Factories that build and maintain their own dispensing, pressing and pick-and-place stations need a ready-made linear axis: a rail with a driven carriage, supplied without a motor. It runs two shifts a day in workshop dust at 5 to 40 °C, and the factory pays for every repair. It must be greased from outside, serviced with hand tools, and survive running past its end.

The customer's motor is a 60 mm closed-loop stepper of 1.5 kg: boss 36 mm, four M4 screws on a 50 mm square, shaft 8 × 30 mm, 1,000-line encoder, 3 N m at standstill and 1 N m at 1,000 rpm. Some sites will later fit a servo with a 50 mm boss on the same holes. The controller has 24 V NPN inputs for two end limits and a home signal.

Machine frames have M5 threads at 100 mm pitch in two rows 68 mm apart. Tooling plates need four M6 threads on 75 × 63 mm, with two 5 mm dowel holes midway, 63 mm apart.

The maker is a precision machine shop. All tooling together may cost €50,000, and its two fitters have no time to shim each axis.

| Target | Value |
|---|---|
| Stroke | 500 mm |
| Payload | 30 kg level; 8 kg upright, with a braked motor |
| Thrust at the carriage's mounting face | 363 N |
| Speed | at least 150 mm/s, motor at most 1,000 rpm |
| Repeatability | ±0.02 mm |
| Length without motor | at most 900 mm |
| Width and height, motor and sensors included, loose cable ends not | at most 110 × 85 mm |
| Mass without motor | at most 7 kg |
| Factory cost without motor | at most €320 |
| Volume | 1,000 a year |

## Design

**What the carriage asks of the drive**

1. **A screw, not a belt.** A small belt pulley, 12 teeth at 5 mm pitch, has a radius of 9.55 mm. It needs 363 N × 9.55 mm = 3.47 N m, more than the motor's 3 N m, so a belt also needs a reducer. A screw drives directly.

2. **Lead 10 mm.** At 1,000 rpm it gives 167 mm/s; a 5 mm lead gives only 83. Torque is 363 × 0.010 / (2π × 0.9) = 0.64 N m, plus about 0.04 for nut drag, against 1 N m available. A 20 mm lead would double both the torque and the travel per encoder count.

3. **A rolled 16 × 10 screw, grade C7, with a preloaded nut.** Repeatability needs a nut without play, not a ground thread, and the cost aim rules out the ground one. One encoder count is 10 / 4,000 = 0.0025 mm. With a 13.3 mm root over 673 mm, the screw whirls near 1.5 × 10⁸ × 13.3 / 673² = 4,400 rpm, far above its speed.

4. **Motor in line.** Beside the 82 mm rail, a 60 mm motor would make 142 mm against the limit of 110. In line, the drive end adds 71.5 mm of length, which we have.

**Fitting guide and screw under 85 mm**

5. **Raceways inside the base.** Two bought size-15 guide blocks beside a 28 mm nut take 2 × 34 + 28 = 96 mm before walls and sensors. One low block under the nut stacks floor, block, nut housing and table to about 5.5 + 24 + 39 + 14 = 82.5 mm, which leaves little below 85, and puts all the roll on one narrow rail. Instead, a steel slider 78 mm long carries the nut in its middle and runs between two rails let into the base. The carriage's face is at 77 mm.

6. **Aluminium base, steel rails.** The base section is about 1,200 mm². Over 688 mm that is 2.2 kg in aluminium; in steel it would be 6.5 kg, nearly the whole allowance. The balls need hardened steel, so 100Cr6 rails are pressed 0.04 mm tight into milled seats, with retaining compound. Both raceways are ground only then, in one holding, so errors of seat and press are ground away.

7. **One loop of 4 mm balls on each side.** Each holds 44, with 20 in the loaded row. Gothic grooves carry load in all directions. Thrust acts 36 mm above the screw: 363 × 0.036 = 13 N m of pitch. If only the 16 balls between the crowned ends of each row work, the worst carries about 45 N of vertical load, with the payload centred. A stalled motor pushes 1.7 kN, or 61 N m at the carriage face; the guide's static limit is estimated at 190 N m, to be tested.

**Keeping the screw from fighting the guide**

8. **The nut sets the screw's line.** Fixed end blocks would need shimming to match it. Here each block centres itself on the journal with the carriage run up to it, and is then tightened. One dowel in a slot stops it turning.

9. **Thrust at one end only.** Two 7001 angular contact bearings sit in the bearing plate between a shoulder and a lid. The lid's three M3 screws carry 570 N each at stall. The tail's 6000 bearing can slide in its bore, with 2 mm free behind it, so screw and base can grow by different amounts.

10. **Jaw coupling, 30 × 35 mm.** It is rated 7 N m against the motor's 3. Its two clamp screws are reached one after the other, with a ball-ended key, through a window under a cover.

11. **Two motor bosses, one plate.** The plate has the servo's 50 mm pilot, and a removable ring reduces it to 36 mm.

**Running past the end**

12. **Sensors first, then buffers, then steel.** Limits trip 3 mm past the stroke, buffers touch at 8.5 mm and the slider meets steel pins at 14.5 mm. Stopping in the 5.5 mm between takes 2.5 m/s², about 80 N. If the sensors fail, 31 kg brings 0.43 J, the rated thrust over 6 mm brings 2.2 J, and screw and rotor about 0.6 J: 3.2 J. The two polyurethane sleeves at each end take an estimated 3.3 J.

**Dust, grease and leads**

13. **A steel strip closes the top.** It is 48 mm wide over a 38 mm opening and lies on magnetic tapes. Acetal ramps lift it by 9.5 mm to pass over the table's deck, and felts wipe it. Rubber wipers clean the raceways.

14. **One grease nipple in the carriage's side** feeds the nut and both ball returns through drilled passages.

15. **No moving cable.** Three slotted photo sensors on the far side clamp anywhere along the stroke. Their leads run through four clips on the base to M8 plugs at the drive end. There are no hoses.

**Making it**

- Base, side covers and coupling housing: 6063 extrusions, since dies are cheap and most of the section needs no cutting.
- Bearing plate, motor plate, tail block and table: milled 6061; the pilot ring is turned from 6061 tube. Die-casting tools would take too much of the €50,000.
- Slider: 16MnCr5, milled, case hardened and ground. Rails: 100Cr6 bar, milled, hardened through and ground.
- Lid, collar, locknut and nut ring: C45, milled or turned, blackened.
- Coupling cover, carriage cover and end cap in ABS, ball returns and ramps in acetal: six small moulds, with draft on the tall walls. The carriage cover's catches are formed through its windows, without slides.
- Clamps, wiper plates, brackets and flag: laser-cut 304. The strip is spring steel, the ball retainers bent wire. Wipers and felts are die cut.
- Bought: screw and nut, bearings, coupling, balls, buffer sleeves, pins, tapes, nipple, sensors, label and fasteners.

**Assembly**

1. Press in the rails, grind both raceways, wash, and gauge over balls.
2. Fill the slider on the bench with balls chosen to the gauge; fit nut and screw, and feed it into the base.
3. Fit the bearing plate with bearings, lid and stops; lock the screw, run the carriage up and tighten. Do the same at the tail.
4. Fit coupling, housing, motor plate and pilot ring.
5. Fit side covers, table, ramps, strip and carriage cover.
6. Fit flag, sensors, leads, label and end covers; grease and run the full stroke.

**Check against the brief**

| Target | Verdict |
|---|---|
| Stroke 500 mm | Met, with 14.5 mm to the metal stop at each end |
| 30 kg level, 8 kg upright | Guide load calculated for a level, centred payload; off-centre and upright loads to be worked out, life to be tested. Upright, the weight adds 0.16 N m: 0.84 of 1 N m with full thrust |
| Thrust 363 N | Met on torque, 0.68 of 1 N m; bearings at stall to be tested |
| Speed 150 mm/s | Met, 167 mm/s |
| Repeatability ±0.02 mm | To be tested, once the guide's preload suits the temperatures below |
| Length 900 mm | Met: 773.5 mm, or 788.5 over the motor screws as delivered |
| 110 × 85 mm | Met: 98 × 77 mm, over the sensors |
| Mass 7 kg | About 6 kg estimated; to be weighed |
| Cost €320 | Not costed; the rolled screw, extrusions and direct drive serve it, but parts and labour must be priced before release |
| 1,000 a year, €50,000 tooling | Not costed; three dies and six small moulds, for which quotes are needed first |
| Motor, frame and tooling-plate patterns | Met: M4 on a 50 mm square, base holes at 100 × 68 mm, M6 on 75 × 63 mm with 5 mm dowel holes midway; a servo also needs a coupling hub for its own shaft |
| 24 V NPN signals | Met: two limits and home |
| Outside greasing | Met |
| 5 to 40 °C | Not shown: from 20 to 40 °C the aluminium base opens the guide by 58 × 11 × 10⁻⁶ × 20 = 0.013 mm against the steel slider, and at 5 °C it closes it by 0.010. Balls are chosen in steps of 0.002, so the preload must be worked out for both extremes, and the guide or base changed if none suits |
| Two shifts a day in dust; running past the end | Dust to be tested; life of screw, nut and bearings to be worked out from their makers' ratings; running past the end not met if the sensors fail |
| Service with hand tools | Partly met: coupling, strip and felts are easy; raceway wipers need an end block off; worn rails mean a new base, sold as one gauged spare set with filled slider, screw and both end blocks in place, and with new label and cable clips; hand tools move the rest over |

Weak spots, of which I don't accept the second:

- A C7 screw may be 0.05 mm out in 300 mm, so taught positions repeat better than calculated ones.
- The buffers have almost no energy in reserve. A motor that pushes with more than the rated thrust drives the slider onto the steel pins. The customer's does: as the buffers slow it, its torque rises toward 3 N m, which gives 1.7 kN, or up to 10 J over the 6 mm. The buffers must be sized anew for that push, which may lengthen the base and load the bearings harder.
- The screw can be driven backwards. Upright, a fall over the full stroke could bring 9.2 kg × 9.81 × 0.5 m = 45 J, far beyond the buffers, so the motor's brake is essential. It holds nothing while the motor or coupling is off, and the lower stop leaves with its end block, so a label on the base's near side, at the drive end, says: before any of these is loosened, prop the carriage.

To the buyer: the model that follows still has the present buffers. The axis can't be released until they and the guide's preload are settled.

design.py (build123d, millimetres) builds the pieces and their assembly, and ends with product, the parts list, where each made piece names the folder of its shop programs. Its other words: bodies: what moves as one, the first standing still; joins: how the copies of a body hold; joints: a tree, each at 0 in the pose drawn; stops: copies that meet at the end of a range; couples: gears, screws, belts and cables; cables: drawn only; order: each copy with the way it comes from, and how far; show: about six seconds of the product at work; bends: pressed aside as the other moves; carries: the load of its use; yearly: how many are made in a year; spec: the ratings, loads, sizes and flows of such a product; tools: tool points with their payload; unit: two parts of one bought reducer or screw; tolerances: datums, sizes and fits that matter, by piece. Part 1 of 2:

FILE: design.py
"""LG8 ball screw linear module, 500 mm stroke, for a 60 mm closed-loop stepper in line.

x runs along the base from the drive end of the extrusion, z up from the mounting face.
Outlines are lists of corners, (a, b) or (a, b, radius), counter-clockwise.
"""

import math

from build123d import *


# ---- Axis
STROKE, LEAD = 500, 10
PAYLOAD_KG, THRUST = 30, 363
AXIS_Z = 41
CARRIAGE_X = 271

# ---- Holes for metric screws
PITCH = {3: 0.5, 4: 0.7, 6: 1.0}
CLEARANCE = {3: 3.4, 4: 4.5}
COUNTERBORE = {3: 6, 4: 7.5}
RUN_OUT = 3  # pitches drilled past a blind thread
REAM_STOCK, REAM_RUN_OUT = 0.2, 1
DRILL_POINT = 118
LEAD_IN, HOLE_EDGE = 0.5, 0.3
DOWEL_D, DOWEL_L, DOWEL_SLOT_L, DOWEL_SLOT_DEPTH = 4, 10, 5.5, 7.5  # ISO 2338

# ---- Base
BASE_L, BASE_W, BASE_H, LEDGE_CHAMFER = 688, 80, 37, 1.5
FOOT_W, FOOT_H = 82, 12
END_LIFT = 0.4  # of plates and covers, so that only the feet bear on the machine
CHANNEL_W, HOLLOW_W, FLOOR_Z = 49, 59, 5.5
SOLE_W, SOLE_RELIEF = 44, 0.6
FIX_D, FIX_Y, FIX_FIRST, FIX_PITCH, FIX_COUNT = 5.5, 34, 25, 100, 7
FIX_HOLES = [(FIX_FIRST + FIX_PITCH * i, side * FIX_Y) for side in (-1, 1) for i in range(FIX_COUNT)]
DATUM_D, DATUM_DEPTH = 5, 7  # dowel holes underneath
DATUM_HOLES = [(FIX_FIRST + FIX_PITCH * i, -FIX_Y) for i in (0.5, FIX_COUNT - 1.5)]
END_SCREWS = [(side * FIX_Y, z) for side in (-1, 1) for z in (8, 30)]
END_DOWEL_Z = 19  # one at each end, in the far wall
END_TAP = 14.5
LABEL_L, LABEL_H, LABEL_T, LABEL_X, LABEL_Z = 70, 20, 0.5, 45, 23.75  # on the near side, where the foot stands out past it

# ---- Guide: one loop of balls on each side
BALL_D, BALL_Y, BALL_Z = 4, 23.5, 20
ROW_BALLS, TURN_R, PASSAGE_D = 20, 4.1, 4.5
RACE_GAP = 0.5  # from the ball line to the faces of rail and slider
ARCH_R, CONTACT_ANGLE = 0.52 * BALL_D, 45  # gothic arches: each ball touches all four flanks
RELIEF_W, RAIL_RELIEF, SLIDER_RELIEF = 1.5, 3, 2  # in the root of each arch; the rail's is deep enough for the retainer
FLARE_D, FLARE_ANGLE = 4.7, 15  # at both ends of each raceway
FLARE_L = (FLARE_D - BALL_D) / 2 / math.tan(math.radians(FLARE_ANGLE))
CROWN, CROWN_L = 0.02, 8  # the slider's raceways fall away toward their ends, so that a ball takes up its load gradually
RAIL_SEAT_H, RAIL_PRESS, RAIL_T, RAIL_LEAD_IN, RAIL_LEAD_ANGLE = 7.5, 0.04, 5, 0.8, 30
RAIL_H = RAIL_SEAT_H + RAIL_PRESS
RAIL_BACK_H = RAIL_H - 2 * RAIL_LEAD_IN * math.tan(math.radians(RAIL_LEAD_ANGLE))
WIRE_D, WIRE_GAP, WIRE_TAIL, WIRE_PLAY = 1, 0.15, 2, 0.1  # the retainer
WIRE_R = TURN_R + BALL_D / 2 + WIRE_GAP + WIRE_D / 2
RAIL_Y = BALL_Y + RACE_GAP
TURN_Y, RETURN_Y = BALL_Y - TURN_R, BALL_Y - 2 * TURN_R

# ---- Side covers and dust strip
BODY_W, BODY_H = 56, 61
SIDE_WALL, OPENING_W, LIP_T = 3, 38, 2.7
TONGUE_T, TONGUE_H, TONGUE_PLAY = 1.6, 2, 0.2
SEAM, SLOT_Z, SLOT_MOUTH = 0.5, 55, 3.2
SLOT_W, SLOT_DEPTH, SLOT_LIP = 6, 3.6, 1.2  # takes DIN 562 M3 nuts
END_INSET, SIDE_SCREW_Z, RACK_HOLE_D = 6, 42.5, 4
TAPE_W, TAPE_T, TAPE_Y, BOND = 4, 1, 22, 0.02
END_GAP = 0.5  # from side covers, tapes, strip and rails to each end block
INNER_L = BASE_L - 2 * END_GAP
STRIP_W, STRIP_T = 48, 0.15
STRIP_HOLE_D = 5  # wide, so that its slack can be set under the clamps
STRIP_LIFT, STRIP_CREST, STRIP_R, STRIP_ANGLE = 9.5, 46, 50, 20  # its arch inside the carriage
CLAMP_L, CLAMP_T, CLAMP_R, CLAMP_SCREW_Y = 10, 1.5, 2, 16

# ---- Drive end
DRIVE_W, DRIVE_H, DRIVE_R = 60, 71, 1.5
BEARING_PLATE_T, HOUSING_L, MOTOR_PLATE_T = 12.5, 46, 13
HOUSING_X = -BEARING_PLATE_T - HOUSING_L
MOTOR_X = HOUSING_X - MOTOR_PLATE_T
END_SINK = 4.5
BOSS_L, BOSS_Z, BOSS_TAP, SIDE_TAP = 16, 8, 7.5, 6  # the end blocks reach into the channel
FIXED_D, FIXED_BORE, FIXED_W = 28, 12, 8  # bearing 7001
SHOULDER_D = 23
LID_W, LID_R, LID_T, LID_SPIGOT, LID_GAP, LID_PCD = 39.5, 7, 4, 2, 0.5, 34
LID_ANGLES, LID_PLAY = (90, 210, 330), 0.1
FIXED_X = BOSS_L - LID_SPIGOT - 2 * FIXED_W
COLLAR_D, COLLAR_BORE, COLLAR_L, COLLAR_EDGE = 16, 12.1, 11, 0.3
LOCKNUT_D, LOCKNUT_L, LOCKNUT_FLATS, LOCKNUT_PITCH = 22, 8, 19, 1
LOCK_PAD_D, LOCK_PAD_T = 2.4, 1  # brass, between set screw and thread
LOCKNUT_X = FIXED_X - COLLAR_L - LOCKNUT_L
HOUSING_W, HOUSING_R, HOUSING_BORE = 53, 3, 36
SPIGOT_D, SPIGOT_L, SPIGOT_PLAY, SPIGOT_EDGE = 40, 2, 0.04, 0.3
TIE_OFFSET, TIE_SINK, TIE_TAP = 20.5, 8, 8.5
TIE_SCREWS = [(a * TIE_OFFSET, AXIS_Z + b * TIE_OFFSET) for a, b in ((-1, -1), (1, -1), (1, 1), (-1, 1))]
WINDOW_L, WINDOW_W, WINDOW_R, WINDOW_X = 30, 24, 6, 18.5  # over the coupling's screws
FLANGE_PCD, FLANGE_ANGLES, FLANGE_SINK, FLANGE_TAP = 43, (45, 135, 225, 315), 3.2, 8
RING_D, RING_T, RING_SEAT, RING_PLAY, RING_EDGE = 50, 6.4, 6.5, 0.03, 0.3
RING_PULL, RING_GROOVE_W, RING_GROOVE_D = 1.5, 3.2, 49  # a chamfer to hook it by, and a groove for its set screw on the far side
RING_SCREW_X, RING_SCREW_L = RING_SEAT - RING_T / 2, 5
PILOT_D, MOTOR_SQUARE, MOTOR_SHAFT_D = 36, 50, 8  # 60 mm frame stepper: boss 36, four M4 on a 50 square, shaft 8 x 30
MOTOR_BORE = 33
MOTOR_SCREWS = [(a * MOTOR_SQUARE / 2, AXIS_Z + b * MOTOR_SQUARE / 2) for a, b in ((-1, -1), (1, -1), (1, 1), (-1, 1))]
MOTOR_SCREW_L = 16  # they clamp a flange of 4 to 8 and end inside the plate
MOTOR_SCREW_OUT = 11  # they are only started, up to their locking patches, until a motor is fitted
WASHER_D, WASHER_BORE, WASHER_T, WASHER_SLIT = 7, 4.1, 1.2, 0.6  # DIN 7980 M4
COUPLING_D, HUB_L, JAW_L, JAW_GAP, COUPLING_X = 30, 11, 13, 1, -57.5
HUB_SCREW_Y, HUB_SCREW_SEAT = 10, 4
SHELL_GAP, SHELL_R, SHELL_SCREW_Z, SHELL_SINK_D = 0.2, 2, 32.5, 9
SHELL_WALL, SHELL_PAD_D, SHELL_DRAFT = 2, 12, 0.6

# ---- Tail end
TAIL_T, TAIL_INSET = 7, 2
TAIL_D, TAIL_BORE, TAIL_W, TAIL_FLOAT, TAIL_CLEAR_D = 26, 10, 8, 2, 20  # bearing 6000
CLIP_GROOVE_D, CLIP_D, CLIP_T = 7, 14, 0.9  # DIN 6799
CAP_L, CAP_W, CAP_H, CAP_LEDGE_H, CAP_R = 14, 57, 63, 37.5, 1.5
CAP_WALL, DRAFT, ROOT_R = 1.6, 1, 0.5
CAP_NOTCH_L, CAP_NOTCH_W = 4.5, 3.6
CAP_SCREWS = [(side * 22, 14) for side in (-1, 1)]
CAP_BOSS_D, CAP_BOSS_FLOOR = 9.5, 2

# ---- End stops: at each end two polyurethane sleeves on steel pins meet the slider's end face
# Together the sleeves take 3.3 J and push 1.2 kN before the slider lands on the pins; cover, felt and strip are then still clear of the clamps.
BUFFER_D, BUFFER_BORE, BUFFER_L, BUFFER_SQUEEZE, STOP_PIN_L = 10, 3.8, 26, 6, 32
STOPS = [(side * 12.5, 54) for side in (-1, 1)]
STOP_HOLE_D = 3.98  # 4 P7 for the m6 pins, which only their fit holds in
BUFFER_X = BOSS_L + LID_GAP + LID_T  # from each end of the base to the lid's face, and to that of the tail block's boss
STOP_X = BUFFER_X + BUFFER_L - BUFFER_SQUEEZE
STOP_FLOOR_X = STOP_X - STOP_PIN_L

# ---- Ball screw 16 x 10 and its nut
SCREW_D, SCREW_PITCH_D, SCREW_GROOVE_D = 16, 16.6, 3.3
NUT_BALL_D, NUT_TURNS, NUT_TURN_BALLS = 3.175, 3, 15  # 1/8 inch balls
SCREW_ROOT_D = SCREW_PITCH_D - SCREW_GROOVE_D
JOURNAL_D = 10
NUT_D, NUT_L, NUT_X, NUT_KEY_W, NUT_KEY_DEPTH = 28, 50, -29, 5, 2.5
NUT_PLAY, NUT_PIN_L = 0.02, 10  # 28 g6 in an H7 seat; a loose pin in its keyway takes the torque
NUT_RING_D, NUT_RING_PITCH, NUT_RING_L, NUT_RING_BORE, NUT_RING_TAP = 30, 1, 9.5, 18, 11.5
NUT_RING_EDGE, SPANNER_D, SPANNER_PCD, SPANNER_DEPTH = 0.8, 3, 23.5, 3

# ---- Slider
SLIDER_L, SLIDER_W, SLIDER_Z, SLIDER_STEP_Z, SLIDER_CLEAR_D, SLIDER_ROOT_R = 78, 36, 13, 27, 22, 1
TABLE_Z = 63
TOP_Y, PIN_X, RAMP_SCREW_X, TOP_TAP, RAMP_TAP = 12.5, 4, 33.5, 7, 5.5
TABLE_SCREWS = [(x, side * TOP_Y) for x in (-19, 19) for side in (-1, 1)]
TABLE_DOWELS = [(PIN_X, side * TOP_Y) for side in (-1, 1)]
RAMP_SCREWS = [(end * RAMP_SCREW_X, side * TOP_Y) for end in (-1, 1) for side in (-1, 1)]
PLUG_TAP = 5
RETURN_T, RETURN_H, RETURN_BAR_H, RETURN_BACK = 9.2, 11, 9, 2.4
RETURN_SCREW_Y, RETURN_HOLE_D, RETURN_TAP = 8.5, 3.2, 9
RETURN_BOSS_D, RETURN_BOSS_H, RETURN_GAP = 6, 1.3, 0.3
RETURN_PILOT_D, RETURN_PILOT_L, RETURN_PILOT_PLAY, RETURN_PILOT_SINK = 5.5, 1.5, 0.16, 2
RETURN_POCKET_Y, RETURN_POCKET_W, RETURN_POCKET_DEPTH = 13.4, 3, 3.2
GUIDE_R, GUIDE_H, GUIDE_PLAY = 3.6, 6, 0.05
GATE_POCKET_D, GATE_POCKET_DEPTH = 2.2, 0.6
WIPER_T, WIPER_LIP, WIPER_PLATE_T = 1.5, 0.25, 1.5
WIPER_Y, WIPER_R = RAIL_Y + WIPER_LIP, BALL_D / 2 + WIPER_LIP

# ---- Table and carriage cover; heights are above the slider's top
PAD_L, PAD_W, PAD_PITCH, PAD_Y, PAD_H, PAD_EDGE = 16, 12, 37.5, 31.5, 14, 0.4
PADS = [(i * PAD_PITCH, side * PAD_Y) for side in (-1, 1) for i in (-1, 0, 1)]
PAD_THREAD, PAD_DOWEL_D = 6, 5
PAD_TAP, PAD_DOWEL_DEPTH = 9, 6
TABLE_L, TABLE_W = 2 * PAD_PITCH + PAD_L, 2 * PAD_Y + PAD_W
BAR_H, DECK_L, DECK_T, DECK_R, DECK_SINK = 11, 54, 6.5, 3.5, 4.2
REBATE_W, REBATE_H = 0.9, 1.8  # for the cover's catches
GREASE_X, GREASE_Z, GREASE_D = -12, 4, 3
NOTCH_W, NOTCH_H, NIPPLE_SINK, NIPPLE_TAP, NIPPLE_HEX = 9, 9, 4, 5.5, 5
COVER_L, COVER_W, COVER_H, COVER_TOP = 132, 79, 13, 2
COVER_MID_L, COVER_STEP, NOSE_W, NOSE_H, NOSE_R, COVER_EDGE_R = 95, 1.5, 66, 7, 3, 0.8
PAD_PLAY, PANEL_L, PANEL_DEPTH, MOUTH_W, MOUTH_H = 0.3, 16, 0.6, 52, 1.2
COVER_WALL, BARB_L, BARB_H, BARB = 1.8, 8, 1.6, 0.6
FELT_L, FELT_T, FELT_H, FELT_X, FELT_SEAT = 46, 4, 7.8, 60, 5.1  # squeezed on the strip by about 15%
RAMP_X, RAMP_L, RAMP_W, RAMP_WALL = 27.5, 19.5, 44, 1.8

# ---- Sensors, on the far side
# The brackets bridge the ledge above the heads of M5 fixing screws and their washers (43 high), so they slide along the whole stroke.
SENSOR_L, SENSOR_W, SENSOR_H, SENSOR_FORK_L, SENSOR_SLOT, SENSOR_FLANGE = 24, 13.4, 9, 6, 6, 3.5
SENSOR_Y, SENSOR_Z, SENSOR_SCREW_X = 43.5, 30.5, 8
BRACKET_T, BRACKET_TOP, BRACKET_BRIDGE_Z, BRACKET_R, BRACKET_SCREW_X = 2, 57.3, 43.5, 1.5, 5
BRACKET_Z = SENSOR_Z - SENSOR_H / 2
FLAG_T, FLAG_L, FLAG_TAB_L, FLAG_BLADE_H, FLAG_SCREW_X, FLAG_TAP = 1.5, 22, 15, 8, 4, 6
FLAG_Y, FLAG_Z, FLAG_BRIDGE_Z, FLAG_TOP = SENSOR_Y + 6.5, SENSOR_Z + 1.5, 57, 71
BEND_R = 2
STROKE_START = (BASE_L - STROKE) / 2
LIMIT_LEAD = 3  # a limit trips so far past the stroke
SENSOR_XS = (STROKE_START - LIMIT_LEAD - FLAG_L / 2, STROKE_START + FLAG_L / 2, STROKE_START + STROKE + LIMIT_LEAD + FLAG_L / 2)
LEAD_D, PLUG_D, PLUG_L, PLUG_X, PLUG_Y, PLUG_PITCH = 2.5, 9.5, 30, -5, 47, 10.5
HOOK_XS, HOOK_Z, HOOK_L, HOOK_T, LANE_PITCH = (40, 200, 370, 540), 13.5, 12, 1.2, 2.7


# ---- Outlines

def mirrored(half):
    """The whole outline from its right half, which is listed from the bottom up."""
    return [*half, *[(-a, *rest) for a, *rest in reversed(half)]]


def oblong(length, width, radius, centre=(0, 0)):
    return [(centre[0] + a * length / 2, centre[1] + b * width / 2, radius) for a, b in ((1, -1), (1, 1), (-1, 1), (-1, -1))]


def stepped(low_w, low_h, high_w, high_h, radius, bottom=0, inner=0):
    """The section of the module: a wide step below, a narrow body above."""
    return mirrored([(low_w / 2, bottom, radius), (low_w / 2, low_h, radius), (high_w / 2, low_h, inner), (high_w / 2, high_h, radius)])


def on_circle(pcd, angles, centre=(0, AXIS_Z)):
    return [(centre[0] + pcd / 2 * math.cos(math.radians(a)), centre[1] + pcd / 2 * math.sin(math.radians(a))) for a in angles]


def sketch_of(corners):
    with BuildSketch() as sketch:
        Polygon(*[corner[:2] for corner in corners], align=None)
        for a, b, *radius in corners:
            if any(radius):
                fillet(sketch.vertices().sort_by_distance((a, b, 0))[0], radius[0])
    return sketch.sketch


def section_at(x, corners):
    return Plane.YZ.offset(x) * sketch_of(corners)


def base_outline(stock=0):
    """The extrusion; stock is left on the feet, the datum sides and the rail seats."""
    wall, hollow, seat = CHANNEL_W / 2, HOLLOW_W / 2, RAIL_Y + RAIL_T - stock
    seat_low, seat_high = BALL_Z - RAIL_SEAT_H / 2 + stock, BALL_Z + RAIL_SEAT_H / 2 - stock
    groove_out, groove_in, groove_z = BODY_W / 2 + SEAM, BODY_W / 2 - TONGUE_T - TONGUE_PLAY, BASE_H - TONGUE_H - TONGUE_PLAY
    foot = FOOT_W / 2 + stock
    return mirrored([
        (SOLE_W / 2, SOLE_RELIEF), (SOLE_W / 2 + SOLE_RELIEF + stock, -stock), (foot, -stock),
        (foot, FOOT_H - (foot - BASE_W / 2)), (BASE_W / 2, FOOT_H),
        (BASE_W / 2, BASE_H - LEDGE_CHAMFER), (BASE_W / 2 - LEDGE_CHAMFER, BASE_H),
        (groove_out, BASE_H), (groove_out, groove_z, 0.5), (groove_in, groove_z, 0.5), (groove_in, BASE_H), (wall, BASE_H, 0.5),
        (wall, BASE_H - 4.5, 0.5), (hollow, BASE_H - 4.5, 2), (hollow, BALL_Z + 7, 2), (wall, BALL_Z + 7, 0.5),
        (wall, seat_high), (seat, seat_high), (seat, seat_low), (wall, seat_low),
        (wall, BALL_Z - 7, 0.5), (hollow, BALL_Z - 7, 2), (hollow, FLOOR_Z, 3)])


def side_cover_outline():
    """The far one, where it stands on the base."""
    face, inside, lip = BODY_W / 2, BODY_W / 2 - SIDE_WALL, OPENING_W / 2
    back, low, high = face - SLOT_DEPTH - SLOT_LIP, SLOT_Z - SLOT_W / 2, SLOT_Z + SLOT_W / 2
    tape_in, tape_out, tape_z = TAPE_Y - TAPE_W / 2 - 0.1, TAPE_Y + TAPE_W / 2 + 0.1, BODY_H - TAPE_T - BOND
    return [
        (face, BASE_H - TONGUE_H, 0.4), (face, SLOT_Z - SLOT_MOUTH / 2), (face - SLOT_LIP, SLOT_Z - SLOT_MOUTH / 2),
        (face - SLOT_LIP, low), (face - SLOT_DEPTH, low), (face - SLOT_DEPTH, high), (face - SLOT_LIP, high),
        (face - SLOT_LIP, SLOT_Z + SLOT_MOUTH / 2), (face, SLOT_Z + SLOT_MOUTH / 2), (face, BODY_H, 1.2),
        (tape_out, BODY_H), (tape_out, tape_z), (tape_in, tape_z), (tape_in, BODY_H), (lip, BODY_H, 0.4),
        (lip, BODY_H - LIP_T, 0.4), (back, BODY_H - LIP_T, 0.5), (back, low - SLOT_LIP, 0.5), (inside, low - SLOT_LIP, 0.5),
        (inside, BASE_H), (face - TONGUE_T, BASE_H), (face - TONGUE_T, BASE_H - TONGUE_H, 0.4)]


def cap_outline(inset, radius):
    """The end cap's rim, or a line so far inside it."""
    return stepped(FOOT_W - 2 * inset, CAP_LEDGE_H - inset, CAP_W - 2 * inset, CAP_H - inset, radius, END_LIFT + inset, CAP_R + inset)


BEARING_PLATE_OUTLINE = stepped(BASE_W, BASE_H, DRIVE_W, DRIVE_H, DRIVE_R, END_LIFT)
MOTOR_PLATE_OUTLINE = mirrored([(DRIVE_W / 2, END_LIFT, DRIVE_R), (DRIVE_W / 2, DRIVE_H, DRIVE_R)])
HOUSING_OUTLINE = oblong(HOUSING_W, HOUSING_W, HOUSING_R, (0, AXIS_Z))
LID_OUTLINE = oblong(LID_W, LID_W, LID_R, (0, AXIS_Z))
TAIL_OUTLINE = cap_outline(TAIL_INSET, 1.5)
BOSS_HALF, BOSS_TOP_HALF = BODY_W / 2 - SIDE_WALL, OPENING_W / 2 - 0.3
BOSS_OUTLINE = mirrored([(9, BOSS_Z, 5), (BOSS_HALF - 6, AXIS_Z - 15, 5), (BOSS_HALF, SIDE_SCREW_Z - 4, 1), (BOSS_HALF, SIDE_SCREW_Z + 4, 1), (BOSS_TOP_HALF, BODY_H - 5, 6), (BOSS_TOP_HALF, BODY_H, 0.5)])
SLIDER_OUTLINE = mirrored([(BALL_Y - RACE_GAP, SLIDER_Z), (BALL_Y - RACE_GAP, SLIDER_STEP_Z), (SLIDER_W / 2, SLIDER_STEP_Z, SLIDER_ROOT_R), (SLIDER_W / 2, TABLE_Z)])
TABLE_OUTLINE = mirrored([(TABLE_L / 2, -TABLE_W / 2, 0.5), (TABLE_L / 2, PAD_W - TABLE_W / 2, 0.5), (DECK_L / 2, PAD_W - TABLE_W / 2, DECK_R),
                          (DECK_L / 2, TABLE_W / 2 - PAD_W, DECK_R), (TABLE_L / 2, TABLE_W / 2 - PAD_W, 0.5), (TABLE_L / 2, TABLE_W / 2, 0.5)])
WIPER_TIP = WIPER_R * math.tan(math.radians(30))
WIPER_ROOT = WIPER_TIP + (BALL_Y + WIPER_R - WIPER_Y) * math.tan(math.radians(30))
WIPER_OUTLINE = mirrored([(WIPER_Y, -RETURN_H / 2, 1), (WIPER_Y, -WIPER_ROOT), (BALL_Y + WIPER_R, -WIPER_TIP, BALL_D / 2),
                          (BALL_Y + WIPER_R, WIPER_TIP, BALL_D / 2), (WIPER_Y, WIPER_ROOT), (WIPER_Y, RETURN_H / 2, 1)])
WIPER_PLATE_OUTLINE = oblong(2 * BALL_Y, RETURN_H, 1.5)
CLAMP_OUTLINE = oblong(CLAMP_L, STRIP_W, CLAMP_R)
FELT_OUTLINE = oblong(FELT_L, FELT_H, 0.5)
FORK_OUT, FORK_IN, FORK_Z = BRACKET_SCREW_X + CLEARANCE[3] / 2, BRACKET_SCREW_X - CLEARANCE[3] / 2, SLOT_Z - CLEARANCE[3] / 2


def bracket_outline(foot=BRACKET_Z):
    """As seen from the side; with a lower foot it is the blank."""
    return mirrored([(SENSOR_L / 2, foot, BRACKET_R), (SENSOR_L / 2, BRACKET_TOP, BRACKET_R), (FORK_OUT, BRACKET_TOP),
                     (FORK_OUT, FORK_Z, BRACKET_R), (FORK_IN, FORK_Z, BRACKET_R), (FORK_IN, BRACKET_TOP)])


def flag_outline(foot=FLAG_Z):
    return mirrored([(FLAG_L / 2, foot, 1), (FLAG_L / 2, foot + FLAG_BLADE_H, 1), (FLAG_TAB_L / 2, foot + FLAG_BLADE_H, 2), (FLAG_TAB_L / 2, FLAG_TOP, 1)])


# ---- Holes; each goes into the work against its plane's normal

def turned(*corners):
    """A solid of revolution about z through (diameter, z) corners."""
    return Solid.revolve(Face(Wire.make_polygon([(d / 2, 0, z) for d, z in corners])), 360, Axis.Z)


def point_of(d):
    return d / 2 / math.tan(math.radians(DRILL_POINT / 2))


def plain(d, depth, chamfer=0):
    mouth = [(d + 2 * chamfer, 0), (d, -chamfer)] if chamfer else [(d, 0)]
    return turned((0, 0), *mouth, (d, -depth), (0, -depth))


def drilled(d, depth):
    return turned((0, 0), (d, 0), (d, -depth), (0, -depth - point_of(d)))


def tapped(size, depth, chamfer=0):
    return plain(size, depth, chamfer) + drilled(size - PITCH[size], depth + RUN_OUT * PITCH[size])


def reamed(d, depth, chamfer=0, run_out=REAM_RUN_OUT):
    return plain(d, depth, chamfer) + drilled(d - REAM_STOCK, depth + run_out)


def slotted(length, d, depth):
    with BuildPart() as slot:
        with BuildSketch():
            SlotOverall(length, d)
        extrude(amount=-depth)
    return slot.part


def counterbored(size, sink, depth):
    return plain(COUNTERBORE[size], sink) + plain(CLEARANCE[size], depth)


def holes(hole, plane, places):
    with Locations(plane), Locations(*places):
        add(hole, mode=Mode.SUBTRACT)


def end_face(x, way):
    """Looks along way * x; places on it are (way * y, z)."""
    return Plane((x, 0, 0), (0, way, 0), (way, 0, 0))


def flank(y, x=0):
    """Looks outward at y; places on it are (along, z) from x."""
    side = math.copysign(1, y)
    return Plane((x, y, 0), (-side, 0, 0), (0, side, 0))


def underside(z):
    """Looks down; places on it are (x, -y)."""
    return Plane((0, 0, z), (1, 0, 0), (0, 0, -1))


def arch():
    """The room between two flanks about the ball line, whose centres lie past the ball's; it is cut downward."""
    with BuildSketch() as sketch:
        for side, mode in ((-1, Mode.ADD), (1, Mode.INTERSECT)):
            with PolarLocations(ARCH_R - BALL_D / 2, 1, 90 + side * CONTACT_ANGLE):
                Circle(ARCH_R, mode=mode)
        Polygon((-BALL_D, -BALL_D), (BALL_D, -BALL_D), (BALL_D, 0), (-BALL_D, 0), align=None, mode=Mode.INTERSECT)
    return sketch.sketch


def raceway(length, relief, crown=0):
    """What is cut from a face at z = 0, along x: the arch, the relief in its root, and the crown and flare of each end."""
    straight = length / 2 - CROWN_L * bool(crown)
    with BuildPart() as way:
        extrude(Plane.YZ * Pos(0, RACE_GAP) * arch(), straight, both=True)
        for end in (-1, 1):
            if crown:
                extrude(Plane.YZ.offset(end * straight) * Pos(0, RACE_GAP) * arch(), CROWN_L + 1, dir=(end * CROWN_L, 0, -crown))
            with Locations(end_face(end * length / 2, end)), Locations((0, RACE_GAP)):
                add(turned((0, 0), (FLARE_D, 0), (2 * BALL_D - FLARE_D, -2 * FLARE_L), (0, -2 * FLARE_L)))
        with BuildSketch(Plane.YZ):
            SlotOverall(2 * relief, RELIEF_W, rotation=90)
        extrude(amount=length / 2, both=True)
    return way.part


# ---- The frame

def make_base():
    with BuildPart() as base:
        extrude(section_at(0, base_outline()), BASE_L)
        holes(plain(FIX_D, BASE_H, 0.3), Plane.XY.offset(BASE_H), FIX_HOLES)
        holes(reamed(DATUM_D, DATUM_DEPTH), underside(0), [(x, -y) for x, y in DATUM_HOLES])
        for x, way in ((0, -1), (BASE_L, 1)):
            holes(tapped(4, END_TAP), end_face(x, way), END_SCREWS)
            holes(reamed(DOWEL_D, DOWEL_L / 2, run_out=0), end_face(x, way), [(way * FIX_Y, END_DOWEL_Z)])
    return base.part


def make_rail():
    """It is pressed into the base up to its back, wet with retaining compound; only then is its raceway ground, in one holding with the other rail's."""
    with BuildPart() as rail:
        extrude(section_at(0, mirrored([(RAIL_BACK_H / 2, -RAIL_T), (RAIL_H / 2, RAIL_LEAD_IN - RAIL_T), (RAIL_H / 2, 0)])), INNER_L / 2, both=True)
        add(raceway(INNER_L, RAIL_RELIEF), mode=Mode.SUBTRACT)
    return rail.part


def make_side_cover():
    """The same piece serves both sides, turned end for end."""
    ends = (END_INSET - BASE_L / 2, BASE_L / 2 - END_INSET)
    with BuildPart() as cover:
        extrude(section_at(0, side_cover_outline()), INNER_L / 2, both=True)
        holes(plain(CLEARANCE[3], SIDE_WALL), flank(BODY_W / 2), [(x, SIDE_SCREW_Z) for x in ends])
        holes(plain(RACK_HOLE_D, SLOT_DEPTH + SLOT_LIP), flank(BODY_W / 2), [(x, SLOT_Z) for x in ends])
    return cover.part


def boss_holes(way, length):
    """What both end blocks carry: stop pins, strip clamp and side covers. The boss points along way * x."""
    # The pins stand on the flat floors of their holes.
    holes(plain(STOP_HOLE_D, length - STOP_FLOOR_X, HOLE_EDGE), end_face(way * length, way), STOPS)
    holes(tapped(3, BOSS_TAP), Plane.XY.offset(BODY_H), [(way * END_INSET, side * CLAMP_SCREW_Y) for side in (-1, 1)])
    for side in (-1, 1):
        holes(tapped(3, SIDE_TAP), flank(side * BOSS_HALF, way * END_INSET), [(0, SIDE_SCREW_Z)])


def dowel_slot(way):
    """An end block centres itself on the screw's journal, with the carriage run up to it; the dowel in this slot only clocks it."""
    holes(slotted(DOWEL_SLOT_L, DOWEL_D, DOWEL_SLOT_DEPTH) + reamed(DOWEL_D, DOWEL_SLOT_DEPTH, HOLE_EDGE), end_face(0, way), [(way * FIX_Y, END_DOWEL_Z)])


def make_bearing_plate():
    outer, inner = end_face(-BEARING_PLATE_T, -1), end_face(BOSS_L, 1)
    with BuildPart() as plate:
        extrude(section_at(0, BEARING_PLATE_OUTLINE), -BEARING_PLATE_T)
        extrude(section_at(0, BOSS_OUTLINE), BOSS_L)
        holes(plain(FIXED_D, BOSS_L - FIXED_X, LEAD_IN), inner, [(0, AXIS_Z)])
        holes(plain(SHOULDER_D, BOSS_L + BEARING_PLATE_T), inner, [(0, AXIS_Z)])
        holes(plain(SPIGOT_D, SPIGOT_L + LEAD_IN, LEAD_IN), outer, [(0, AXIS_Z)])
        holes(counterbored(4, END_SINK, BEARING_PLATE_T), outer, END_SCREWS)
        holes(tapped(4, TIE_TAP), outer, TIE_SCREWS)
        dowel_slot(1)
        holes(tapped(3, BOSS_TAP), inner, on_circle(LID_PCD, LID_ANGLES))
        boss_holes(1, BOSS_L)
    return plate.part


def make_bearing_lid():
    """Its spigot clamps the outer rings; the flange stands just clear of the boss, and backs the buffers."""
    spigot_d, spigot_l, face = FIXED_D - LID_PLAY, LID_SPIGOT + LID_GAP, end_face(LID_T, 1)
    with BuildPart() as lid:
        extrude(section_at(0, LID_OUTLINE), LID_T)
        with Locations(end_face(0, -1)), Locations((0, AXIS_Z)):
            add(turned((0, 0), (spigot_d, 0), (spigot_d, spigot_l - SPIGOT_EDGE), (spigot_d - 2 * SPIGOT_EDGE, spigot_l), (0, spigot_l)))
        holes(plain(SHOULDER_D, LID_T + spigot_l), face, [(0, AXIS_Z)])
        holes(plain(CLEARANCE[3], LID_T), face, on_circle(LID_PCD, LID_ANGLES))
        holes(plain(CLEARANCE[4], LID_T), face, STOPS)
    return lid.part


def ring(outer, bore, length, edge=0):
    with BuildPart() as part:
        with BuildSketch():
            Circle(outer / 2)
            Circle(bore / 2, mode=Mode.SUBTRACT)
        extrude(amount=length)
        if edge:
            chamfer(part.edges().filter_by(GeomType.CIRCLE), edge)
    return part.part


def make_collar():
    return ring(COLLAR_D, COLLAR_BORE, COLLAR_L, COLLAR_EDGE)


def make_locknut():
    with BuildPart() as nut:
        add(ring(LOCKNUT_D, FIXED_BORE, LOCKNUT_L))
        chamfer(nut.edges().filter_by(GeomType.CIRCLE).group_by(SortBy.RADIUS)[-1], LEAD_IN)
        Box(LOCKNUT_FLATS, 2 * LOCKNUT_D, 4 * LOCKNUT_L, mode=Mode.INTERSECT)
        holes(plain(3, LOCKNUT_D / 2), flank(LOCKNUT_D / 2), [(0, LOCKNUT_L / 2)])
    return nut.part


def spigot(bore, x):
    """Centres a piece in the next one's bore; it points toward the tail."""
    d = bore - SPIGOT_PLAY
    with Locations(end_face(x, 1)), Locations((0, AXIS_Z)):
        add(turned((0, 0), (d, 0), (d, SPIGOT_L - SPIGOT_EDGE), (d - 2 * SPIGOT_EDGE, SPIGOT_L), (0, SPIGOT_L)))


def make_coupling_housing():
    with BuildPart() as housing:
        extrude(section_at(0, HOUSING_OUTLINE), HOUSING_L)
        spigot(SPIGOT_D, HOUSING_L)
        holes(plain(HOUSING_BORE, HOUSING_L + SPIGOT_L, SPIGOT_EDGE), end_face(0, -1), [(0, AXIS_Z)])
        holes(counterbored(4, TIE_SINK, HOUSING_L), end_face(0, -1), TIE_SCREWS)
        holes(tapped(3, FLANGE_TAP), end_face(0, -1), on_circle(FLANGE_PCD, FLANGE_ANGLES))
        extrude(Plane.XY.offset(AXIS_Z) * sketch_of(oblong(WINDOW_L, WINDOW_W, WINDOW_R, (WINDOW_X, 0))), HOUSING_W, mode=Mode.SUBTRACT)
        for side in (-1, 1):
            holes(plain(4, HOUSING_W / 2), flank(side * HOUSING_W / 2, HOUSING_L / 2), [(0, SHELL_SCREW_Z)])
    return housing.part


def make_motor_plate():
    face = end_face(0, -1)
    with BuildPart() as plate:
        extrude(section_at(0, MOTOR_PLATE_OUTLINE), MOTOR_PLATE_T)
        spigot(HOUSING_BORE, MOTOR_PLATE_T)
        holes(plain(RING_D, RING_SEAT, LEAD_IN) + plain(MOTOR_BORE, MOTOR_PLATE_T + SPIGOT_L), face, [(0, AXIS_Z)])
        holes(plain(4, MOTOR_PLATE_T, 0.4), face, MOTOR_SCREWS)
        holes(counterbored(3, FLANGE_SINK, MOTOR_PLATE_T), end_face(RING_SEAT, -1), on_circle(FLANGE_PCD, FLANGE_ANGLES))
        holes(plain(3, DRIVE_W / 2), flank(DRIVE_W / 2, RING_SCREW_X), [(0, AXIS_Z)])
    return plate.part


def make_pilot_ring():
    """Reduces the 50 mm servo pilot to the stepper's 36 H7. It slides out when its set screw is slackened, and bares the plate's screws."""
    with BuildPart() as pilot:
        add(ring(RING_D - RING_PLAY, PILOT_D, RING_T, RING_EDGE))
        holes(plain(PILOT_D, RING_T / 2, RING_PULL), Plane.XY.offset(RING_T), [(0, 0)])
        with Locations((0, 0, (RING_T - RING_GROOVE_W) / 2)):
            add(ring(RING_D, RING_GROOVE_D, RING_GROOVE_W), mode=Mode.SUBTRACT)
    return pilot.part


SHELL_L = HOUSING_L - 2 * SHELL_GAP
SHELL_OUTLINE = mirrored([(DRIVE_W / 2 - SHELL_GAP, END_LIFT), (DRIVE_W / 2 - SHELL_GAP, DRIVE_H - SHELL_GAP, SHELL_R)])
SHELL_HALF = DRIVE_W / 2 - SHELL_GAP - SHELL_L / 2 * math.tan(math.radians(SHELL_DRAFT))


def shell_room(way, wall=SHELL_WALL):
    """Half of the room inside the coupling cover; it widens from the screws toward each end."""
    half, top = SHELL_HALF - wall, DRIVE_H - (DRIVE_W / 2 - SHELL_HALF) - wall
    return extrude(section_at(0, mirrored([(half, -5), (half, top, 0.5)])), SHELL_L / 2, dir=(way, 0, 0), taper=-SHELL_DRAFT, mode=Mode.PRIVATE)


def shell_sink():
    return turned((0, 1), (SHELL_SINK_D + 2, 1), (CLEARANCE[4], (CLEARANCE[4] - SHELL_SINK_D) / 2), (CLEARANCE[4], HOUSING_W / 2 - SHELL_HALF), (0, HOUSING_W / 2 - SHELL_HALF))


def make_coupling_cover():
    with BuildPart() as cover:
        extrude(section_at(-SHELL_L / 2, SHELL_OUTLINE), SHELL_L, taper=SHELL_DRAFT)
        add([shell_room(-1), shell_room(1)], mode=Mode.SUBTRACT)
        for side in (-1, 1):
            with BuildSketch(flank(side * HOUSING_W / 2)), Locations((0, SHELL_SCREW_Z)):
                Circle(SHELL_PAD_D / 2)
            extrude(amount=SHELL_HALF - HOUSING_W / 2 - SHELL_WALL / 2)
            holes(shell_sink(), flank(side * SHELL_HALF), [(0, SHELL_SCREW_Z)])
        add([shell_room(way, SHELL_HALF - HOUSING_W / 2) for way in (-1, 1)], mode=Mode.SUBTRACT)
    return cover.part


def make_tail_block():
    outer = end_face(TAIL_T, 1)
    with BuildPart() as block:
        extrude(section_at(0, TAIL_OUTLINE), TAIL_T)
        extrude(section_at(0, BOSS_OUTLINE), -BUFFER_X)
        holes(plain(TAIL_D, TAIL_W + TAIL_FLOAT, LEAD_IN) + plain(TAIL_CLEAR_D, TAIL_T + BUFFER_X), outer, [(0, AXIS_Z)])
        holes(plain(CLEARANCE[4], TAIL_T), outer, END_SCREWS)
        dowel_slot(-1)
        holes(plain(3, TAIL_T), outer, CAP_SCREWS)
        boss_holes(-1, BUFFER_X)
    return block.part


def cap_room():
    with BuildPart() as room:
        extrude(section_at(0, cap_outline(CAP_WALL, 1)), CAP_L - CAP_WALL, taper=DRAFT)
        fillet(room.faces().sort_by(Axis.X)[-1].edges(), ROOT_R)
    return room.part


def cap_sink():
    depth = CAP_L - TAIL_T - CAP_BOSS_FLOOR
    return turned((0, 0), (COUNTERBORE[3] + 0.4, 0), (COUNTERBORE[3], -depth), (CLEARANCE[3], -depth), (CLEARANCE[3], TAIL_T - CAP_L), (0, TAIL_T - CAP_L))


def cap_notches():
    """The side covers' slots run out in them."""
    taper = CAP_NOTCH_L * math.tan(math.radians(3))
    notch = sketch_of([(0, SLOT_Z - CAP_NOTCH_W / 2), (CAP_NOTCH_L, SLOT_Z - CAP_NOTCH_W / 2 + taper, 1), (CAP_NOTCH_L, SLOT_Z + CAP_NOTCH_W / 2 - taper, 1), (0, SLOT_Z + CAP_NOTCH_W / 2)])
    return extrude(Plane.XZ * notch, BASE_W / 2, both=True, mode=Mode.PRIVATE)


def make_end_cap():
    with BuildPart() as cap:
        extrude(section_at(0, cap_outline(0, CAP_R)), CAP_L, taper=DRAFT)
        fillet(cap.faces().sort_by(Axis.X)[-1].edges(), COVER_EDGE_R)
        add([cap_room(), cap_notches()], mode=Mode.SUBTRACT)
        with BuildSketch(Plane.YZ.offset(TAIL_T)), Locations(*CAP_SCREWS):
            Circle(CAP_BOSS_D / 2)
        extrude(amount=CAP_L - TAIL_T - CAP_WALL / 2, taper=-DRAFT)
        holes(cap_sink(), end_face(CAP_L, 1), CAP_SCREWS)
    return cap.part


# ---- The dust strip

def strip_corners(lift=0):
    """The strip's underside, or a line so far above it, about the carriage's middle."""
    tangent = STRIP_R * math.tan(math.radians(STRIP_ANGLE / 2))
    top = STRIP_CREST / 2 + tangent + lift * math.tan(math.radians(STRIP_ANGLE / 2))
    foot = top + STRIP_LIFT / math.tan(math.radians(STRIP_ANGLE))
    return [(-foot, lift, STRIP_R - lift), (-top, STRIP_LIFT + lift, STRIP_R + lift), (top, STRIP_LIFT + lift, STRIP_R + lift), (foot, lift, STRIP_R - lift)]


STRIP_ENDS = (END_GAP - CARRIAGE_X, BASE_L - END_GAP - CARRIAGE_X)
STRIP_HOLES = [(x - CARRIAGE_X, side * CLAMP_SCREW_Y) for x in (END_INSET, BASE_L - END_INSET) for side in (-1, 1)]


def make_dust_strip():
    """Hard rolled, and so magnetic. It is flat when free, and drawn with the arch that the carriage lifts it into."""
    start, end = STRIP_ENDS
    side_view = [(start, 0), *strip_corners(), (end, 0), (end, STRIP_T), *strip_corners(STRIP_T)[::-1], (start, STRIP_T)]
    with BuildPart() as strip:
        extrude(Plane.XZ * sketch_of(side_view), STRIP_W / 2, both=True)
        holes(plain(STRIP_HOLE_D, STRIP_T), Plane.XY.offset(STRIP_T), STRIP_HOLES)
    return strip.part


def flat_piece(outline, thickness, hole_d=0, places=()):
    with BuildPart() as piece:
        extrude(sketch_of(outline), thickness)
        if places:
            holes(plain(hole_d, thickness), Plane.XY.offset(thickness), places)
    return piece.part


CLAMP_HOLES = [(0, side * CLAMP_SCREW_Y) for side in (-1, 1)]


def make_strip_clamp():
    return flat_piece(CLAMP_OUTLINE, CLAMP_T, CLEARANCE[3], CLAMP_HOLES)


# ---- The carriage

RETURN_SCREWS = [(side * RETURN_SCREW_Y, 0) for side in (-1, 1)]
NUT_SEAT_DEPTH = SLIDER_L / 2 + NUT_X + NUT_L
NUT_CORE_DEPTH = NUT_RING_TAP + RUN_OUT * NUT_RING_PITCH
GREASE_UP, GREASE_DOWN = AXIS_Z - 5 - SLIDER_Z, TABLE_Z - AXIS_Z - 5


def make_slider():
    top, front = Plane.XY.offset(TABLE_Z), end_face(-SLIDER_L / 2, -1)
    with BuildPart() as slider:
        extrude(section_at(0, SLIDER_OUTLINE), SLIDER_L / 2, both=True)
        with Locations(*[Location((0, side * (BALL_Y - RACE_GAP), BALL_Z), (-90 * side, 0, 0)) for side in (-1, 1)]):
            add(raceway(SLIDER_L, SLIDER_RELIEF, CROWN), mode=Mode.SUBTRACT)
        holes(plain(NUT_RING_D, NUT_RING_TAP) + plain(NUT_RING_D - NUT_RING_PITCH, NUT_CORE_DEPTH), front, [(0, AXIS_Z)])
        holes(plain(NUT_D, NUT_SEAT_DEPTH) + plain(SLIDER_CLEAR_D, SLIDER_L), front, [(0, AXIS_Z)])
        for end in (-1, 1):
            face = end_face(end * SLIDER_L / 2, end)
            holes(plain(PASSAGE_D, SLIDER_L / 2, HOLE_EDGE), face, [(side * RETURN_Y, BALL_Z) for side in (-1, 1)])
            holes(plain(RETURN_PILOT_D, RETURN_PILOT_SINK, HOLE_EDGE) + tapped(3, RETURN_TAP), face, [(y, BALL_Z) for y, _ in RETURN_SCREWS])
        holes(tapped(4, TOP_TAP), top, TABLE_SCREWS)
        holes(tapped(3, RAMP_TAP), top, RAMP_SCREWS)
        holes(reamed(DOWEL_D, DOWEL_L / 2), top, TABLE_DOWELS)
        holes(plain(NUT_KEY_W, TABLE_Z - AXIS_Z, HOLE_EDGE), top, [(PIN_X, 0)])
        # Grease comes down to the groove round the nut, and goes on to both ball returns.
        holes(drilled(4 - PITCH[4], GREASE_DOWN), top, [(GREASE_X, -TOP_Y)])
        holes(plain(4, PLUG_TAP) + drilled(4 - PITCH[4], GREASE_UP), underside(SLIDER_Z), [(GREASE_X, side * TOP_Y) for side in (-1, 1)])
    return slider.part


SPANNER_HOLES = on_circle(SPANNER_PCD, (0, 180), (0, 0))


def make_nut_ring():
    """M30 x 1; it clamps the ball nut against the shoulder in the slider."""
    with BuildPart() as nut_ring:
        add(ring(NUT_RING_D, NUT_RING_BORE, NUT_RING_L))
        chamfer(nut_ring.edges().filter_by(GeomType.CIRCLE).group_by(SortBy.RADIUS)[-1], NUT_RING_EDGE)
        holes(drilled(SPANNER_D, SPANNER_DEPTH), underside(0), SPANNER_HOLES)
    return nut_ring.part


def ball_turn(side):
    """The way of the balls round one end of a loop, with the seat of its guide and the slot for the retainer."""
    floor, tip = WIRE_R + WIRE_D / 2 + WIRE_PLAY, WIRE_TAIL + WIRE_PLAY
    slot = sketch_of([(-1, -side * tip), (floor, -side * tip), (floor, side * floor, floor), (-1, side * floor)][::side])
    with BuildPart() as way:
        with Locations((0, side * TURN_Y, 0)):
            Torus(TURN_R, PASSAGE_D / 2)
            Cylinder(TURN_R, PASSAGE_D)
            Cylinder(GUIDE_R + GUIDE_PLAY, GUIDE_H + 2 * GUIDE_PLAY)
        extrude(Pos(0, side * TURN_Y) * slot, (WIRE_D + WIRE_PLAY) / 2, both=True)
    return way.part


def return_core():
    return extrude(section_at(0, oblong(RETURN_SCREW_Y + 1, RETURN_BAR_H - 4, 1)), RETURN_T - RETURN_BACK, taper=DRAFT, mode=Mode.PRIVATE)


def return_pockets():
    """They thin the wall behind the ball turns."""
    return [extrude(section_at(RETURN_T, oblong(RETURN_POCKET_W, RETURN_BAR_H - 3, 1, (side * RETURN_POCKET_Y, 0))), -RETURN_POCKET_DEPTH, taper=DRAFT, mode=Mode.PRIVATE)
            for side in (-1, 1)]


def return_hole():
    depth = RETURN_T + RETURN_BOSS_H + RETURN_PILOT_L
    return turned((0, 0), (RETURN_HOLE_D, 0), (RETURN_HOLE_D + 0.25, -depth), (0, -depth))


def make_return_cap():
    """Two pilots round its screws line its turns up with the slider's raceways and passages."""
    with BuildPart() as cap:
        extrude(section_at(RETURN_T, oblong(2 * RAIL_Y - 2 * RETURN_GAP, RETURN_H, 1.5)), -RETURN_BACK, taper=DRAFT)
        extrude(section_at(RETURN_T, oblong(2 * RAIL_Y - 2 * RETURN_GAP, RETURN_BAR_H, 0.8)), -RETURN_T, taper=DRAFT)
        with BuildSketch(Plane.YZ), Locations(*RETURN_SCREWS):
            Circle((RETURN_PILOT_D - RETURN_PILOT_PLAY) / 2)
        extrude(amount=-RETURN_PILOT_L)
        with BuildSketch(Plane.YZ.offset(RETURN_T)), Locations(*RETURN_SCREWS):
            Circle(RETURN_BOSS_D / 2)
        extrude(amount=RETURN_BOSS_H)
        add([ball_turn(-1), ball_turn(1), return_core(), *return_pockets()], mode=Mode.SUBTRACT)
        holes(return_hole(), end_face(RETURN_T + RETURN_BOSS_H, 1), RETURN_SCREWS)
    return cap.part


def make_ball_retainer():
    """It runs in the relief of the rail and keeps the row on the slider; its bends lift the balls into the turns, so that they meet no edge."""
    end = SLIDER_L / 2 + WIRE_R
    with BuildPart() as wire:
        with BuildLine():
            FilletPolyline((-end, -WIRE_TAIL), (-end, WIRE_R), (end, WIRE_R), (end, -WIRE_TAIL), radius=WIRE_R)
        with BuildSketch(Plane.XZ.offset(WIRE_TAIL)), Locations((-end, 0)):
            Circle(WIRE_D / 2)
        sweep()
    return wire.part


def gate_pocket():
    return turned((0, 0), (GATE_POCKET_D, 0), (GATE_POCKET_D - GATE_POCKET_DEPTH, -GATE_POCKET_DEPTH), (0, -GATE_POCKET_DEPTH))


def make_return_guide():
    with BuildPart() as guide:
        Cylinder(GUIDE_R, GUIDE_H)
        Torus(TURN_R, PASSAGE_D / 2, mode=Mode.SUBTRACT)
        split(bisect_by=Plane.YZ)
        holes(gate_pocket(), end_face(0, -1), [(0, 0)])
    return guide.part


WIPER_HOLE_D = RETURN_BOSS_D + 0.2


def make_wiper():
    return flat_piece(WIPER_OUTLINE, WIPER_T, WIPER_HOLE_D, RETURN_SCREWS)


def make_wiper_plate():
    return flat_piece(WIPER_PLATE_OUTLINE, WIPER_PLATE_T, CLEARANCE[3], RETURN_SCREWS)


NIPPLE_Y = NIPPLE_SINK - TABLE_W / 2
GREASE_REACH = -NIPPLE_Y - TOP_Y + 1
NIPPLE_POCKET = mirrored([(NOTCH_W / 2, -NOTCH_W), (NOTCH_W / 2, NOTCH_H - 0.5, 3.5)])
FLAG_SCREWS = [(side * FLAG_SCREW_X, GREASE_Z) for side in (-1, 1)]

def make_table():
    bar_in = TABLE_W / 2 - PAD_W
    with BuildPart() as table:
        extrude(sketch_of(TABLE_OUTLINE), PAD_H)
        with Locations((0, 0, DECK_T)):
            Box(TABLE_L, 2 * bar_in, PAD_H, align=(Align.CENTER, Align.CENTER, Align.MIN), mode=Mode.SUBTRACT)
        with Locations((0, 0, BAR_H)), GridLocations(PAD_PITCH, 0, 2, 1):
            Box(PAD_PITCH - PAD_L, TABLE_W, PAD_H, align=(Align.CENTER, Align.CENTER, Align.MIN), mode=Mode.SUBTRACT)
        chamfer(table.edges().group_by(Axis.Z)[-1], PAD_EDGE)
        with GridLocations(0, TABLE_W, 1, 2):
            Box(TABLE_L, 2 * REBATE_W, 2 * REBATE_H, mode=Mode.SUBTRACT)
        holes(tapped(PAD_THREAD, PAD_TAP, 0.2), Plane.XY.offset(PAD_H), [p for p in PADS if p[0]])
        holes(reamed(PAD_DOWEL_D, PAD_DOWEL_DEPTH, LEAD_IN), Plane.XY.offset(PAD_H), [p for p in PADS if not p[0]])
        holes(counterbored(4, DECK_SINK, DECK_T), Plane.XY.offset(DECK_T), TABLE_SCREWS)
        holes(plain(DOWEL_D, DECK_T), Plane.XY.offset(DECK_T), TABLE_DOWELS)
        holes(tapped(3, FLAG_TAP), flank(TABLE_W / 2), FLAG_SCREWS)
        extrude(flank(NIPPLE_Y, GREASE_X) * sketch_of(NIPPLE_POCKET), NIPPLE_SINK, mode=Mode.SUBTRACT)
        holes(tapped(4, NIPPLE_TAP) + drilled(GREASE_D, GREASE_REACH), flank(NIPPLE_Y, GREASE_X), [(0, GREASE_Z)])
        holes(drilled(GREASE_D, GREASE_Z), underside(0), [(GREASE_X, TOP_Y)])
    return table.part


def under_strip(drop):
    """All that lies so far below the strip's arch, as seen from the slider's top."""
    arch = strip_corners(-drop)
    side_view = [(arch[3][0] + 20, -10), (arch[3][0] + 20, -drop), *arch[::-1], (arch[0][0] - 20, -drop), (arch[0][0] - 20, -10)]
    return extrude(Plane.XZ * Pos(0, BODY_H - TABLE_Z) * sketch_of(side_view), STRIP_W, both=True, mode=Mode.PRIVATE)


def ramp_rooms():
    """The ramp is cored out from below, between and beside its screw bosses."""
    inner, outer = TOP_Y - COUNTERBORE[3] / 2 - RAMP_WALL, TOP_Y + COUNTERBORE[3] / 2 + RAMP_WALL
    length, x = 12, RAMP_X + RAMP_WALL + 6
    side_w = RAMP_W / 2 - RAMP_WALL - outer
    plans = [oblong(length, 2 * inner, 1, (x, 0)), *[oblong(length, side_w, 0.8, (x, side * (outer + side_w / 2))) for side in (-1, 1)]]
    return [extrude(sketch_of(plan), STRIP_LIFT, taper=DRAFT, mode=Mode.PRIVATE) & under_strip(RAMP_WALL) for plan in plans]


def ramp_sink():
    return turned((0, 0), (COUNTERBORE[3] + 0.3, 0), (COUNTERBORE[3], RAMP_WALL - STRIP_LIFT), (CLEARANCE[3], RAMP_WALL - STRIP_LIFT), (CLEARANCE[3], -STRIP_LIFT), (0, -STRIP_LIFT))


def make_strip_ramp():
    with BuildPart() as ramp:
        extrude(sketch_of(oblong(RAMP_L, RAMP_W, 1.5, (RAMP_X + RAMP_L / 2, 0))), STRIP_LIFT, taper=DRAFT)
        add(under_strip(0), mode=Mode.INTERSECT)
        add(ramp_rooms(), mode=Mode.SUBTRACT)
        holes(ramp_sink(), Plane.XY.offset(STRIP_LIFT), [p for p in RAMP_SCREWS if p[0] > 0])
    return ramp.part


def cover_plan(inset):
    taper = math.atan2((COVER_W - NOSE_W) / 2, (COVER_L - COVER_MID_L) / 2)
    knee, nose = inset * math.tan(taper / 2), inset * math.tan((math.pi / 2 - taper) / 2)
    upper = [(COVER_L / 2 - inset, NOSE_W / 2 - nose, NOSE_R - inset), (COVER_MID_L / 2 - knee, COVER_W / 2 - inset)]
    return mirrored([*[(a, -b, *r) for a, b, *r in upper[::-1]], *upper])


def nose_height(x):
    high = COVER_H - COVER_STEP
    return high + (NOSE_H - high) * (x - COVER_MID_L / 2) / ((COVER_L - COVER_MID_L) / 2)


def cover_room():
    """Inside the carriage cover, with a flat seat for the felt under each nose."""
    step = TABLE_L / 2 + 0.5
    side_view = mirrored([(COVER_L / 2, 0), (COVER_L / 2, FELT_SEAT), (FELT_X, FELT_SEAT), (FELT_X - 0.5, nose_height(FELT_X - 0.5) - COVER_TOP),
                          (step + 0.1, nose_height(step + 0.1) - COVER_TOP), (step, BAR_H)])
    with BuildPart() as room:
        extrude(sketch_of(cover_plan(COVER_WALL)), BAR_H, taper=DRAFT * 0.6)
        extrude(Plane.XZ * sketch_of(side_view), COVER_W, both=True, mode=Mode.INTERSECT)
    return room.part


def cover_notches():
    """Open below: for the grease nipple, for the flag, the flag's knock-out panel on the near side, and a mouth for the strip in each nose."""
    def notch(y, x, length, reach):
        lean = NOTCH_H * math.tan(math.radians(3))
        return extrude(flank(y, x) * sketch_of(mirrored([(length / 2 + lean, 0), (length / 2, NOTCH_H, 1)])), reach, mode=Mode.PRIVATE)
    inside = COVER_W / 2 - 2 * COVER_WALL
    panel = Plane((0, PANEL_DEPTH - COVER_W / 2, 0), (1, 0, 0), (0, -1, -math.tan(math.radians(DRAFT))))
    mouth = sketch_of(mirrored([(MOUTH_W / 2 + MOUTH_H / 2, 0), (MOUTH_W / 2, MOUTH_H, 0.5)]))
    return [notch(-inside, GREASE_X, NOTCH_W - 1, 3 * COVER_WALL), notch(inside, 0, PANEL_L, 3 * COVER_WALL),
            *[extrude(end_face(end * (COVER_L / 2 - 2 * COVER_WALL), end) * mouth, 3 * COVER_WALL, mode=Mode.PRIVATE) for end in (-1, 1)],
            extrude(panel * sketch_of(mirrored([(PANEL_L / 2 + 0.6, -1), (PANEL_L / 2, NOTCH_H, 1)])), COVER_WALL, mode=Mode.PRIVATE)]


def cover_windows():
    return [extrude(Plane.XY.offset(BAR_H) * sketch_of(oblong(PAD_L + 2 * PAD_PLAY, PAD_W + 2 * PAD_PLAY, 0.3, pad)), COVER_TOP, mode=Mode.PRIVATE) for pad in PADS]


BARB_PLACES = [(x, math.copysign(1, y)) for x, y in PADS if x]


def barb_reliefs():
    """Each runs from a pad's window down to the catch under it, so that the mould needs no slides."""
    wall, reliefs = COVER_W / 2 - COVER_WALL, []
    for x, side in BARB_PLACES:
        foot = oblong(BARB_L, 3, 0, (x, side * (wall - 1.5)))
        head = oblong(BARB_L + 1.2, 3.7, 0, (x, side * (TABLE_W / 2 + PAD_PLAY - 3.7 / 2)))
        reliefs.append(loft([Plane.XY.offset(BARB_H) * sketch_of(foot), Plane.XY.offset(BAR_H) * sketch_of(head)], mode=Mode.PRIVATE))
    return reliefs


def make_carriage_cover():
    end, mid = COVER_L / 2 + 1, COVER_MID_L / 2
    side_view = mirrored([(end, 0), (end, nose_height(end)), (mid, COVER_H - COVER_STEP), (mid - 0.2, COVER_H)])
    wall, tip = COVER_W / 2 - COVER_WALL, TABLE_W / 2 - BARB
    barb = [(wall + 0.5, 0), (wall + 0.5, BARB_H), (tip, BARB_H), (tip, BARB_H - 0.2), (wall, 0)]
    with BuildPart() as cover:
        extrude(sketch_of(cover_plan(0)), COVER_H, taper=DRAFT)
        extrude(Plane.XZ * sketch_of(side_view), COVER_W, both=True, mode=Mode.INTERSECT)
        tops = [face for face in cover.faces() if face.normal_at().Z > 0.9]
        fillet([edge for face in tops for edge in face.edges() if edge.length < COVER_W - 3 and abs(edge.center().X) > mid + 1 or edge.length > COVER_W], COVER_EDGE_R)
        add([cover_room(), *cover_windows(), *cover_notches(), *barb_reliefs()], mode=Mode.SUBTRACT)
        for x, side in BARB_PLACES:
            extrude(end_face(x, side) * sketch_of(barb), BARB_L / 2, both=True)
    return cover.part


def make_strip_felt():
    return flat_piece(FELT_OUTLINE, FELT_T)


# ---- The sensors' fittings

BRACKET_SCREWS = [(side * BRACKET_SCREW_X, SLOT_Z) for side in (-1, 1)]
BRACKET_TAPS = [(side * SENSOR_SCREW_X, SENSOR_Z) for side in (-1, 1)]
FLAG_HOLES = [(x, TABLE_Z + z) for x, z in FLAG_SCREWS]
BRACKET_STEP, FLAG_STEP = SENSOR_Y - BRACKET_T - BODY_W / 2, FLAG_Y - TABLE_W / 2
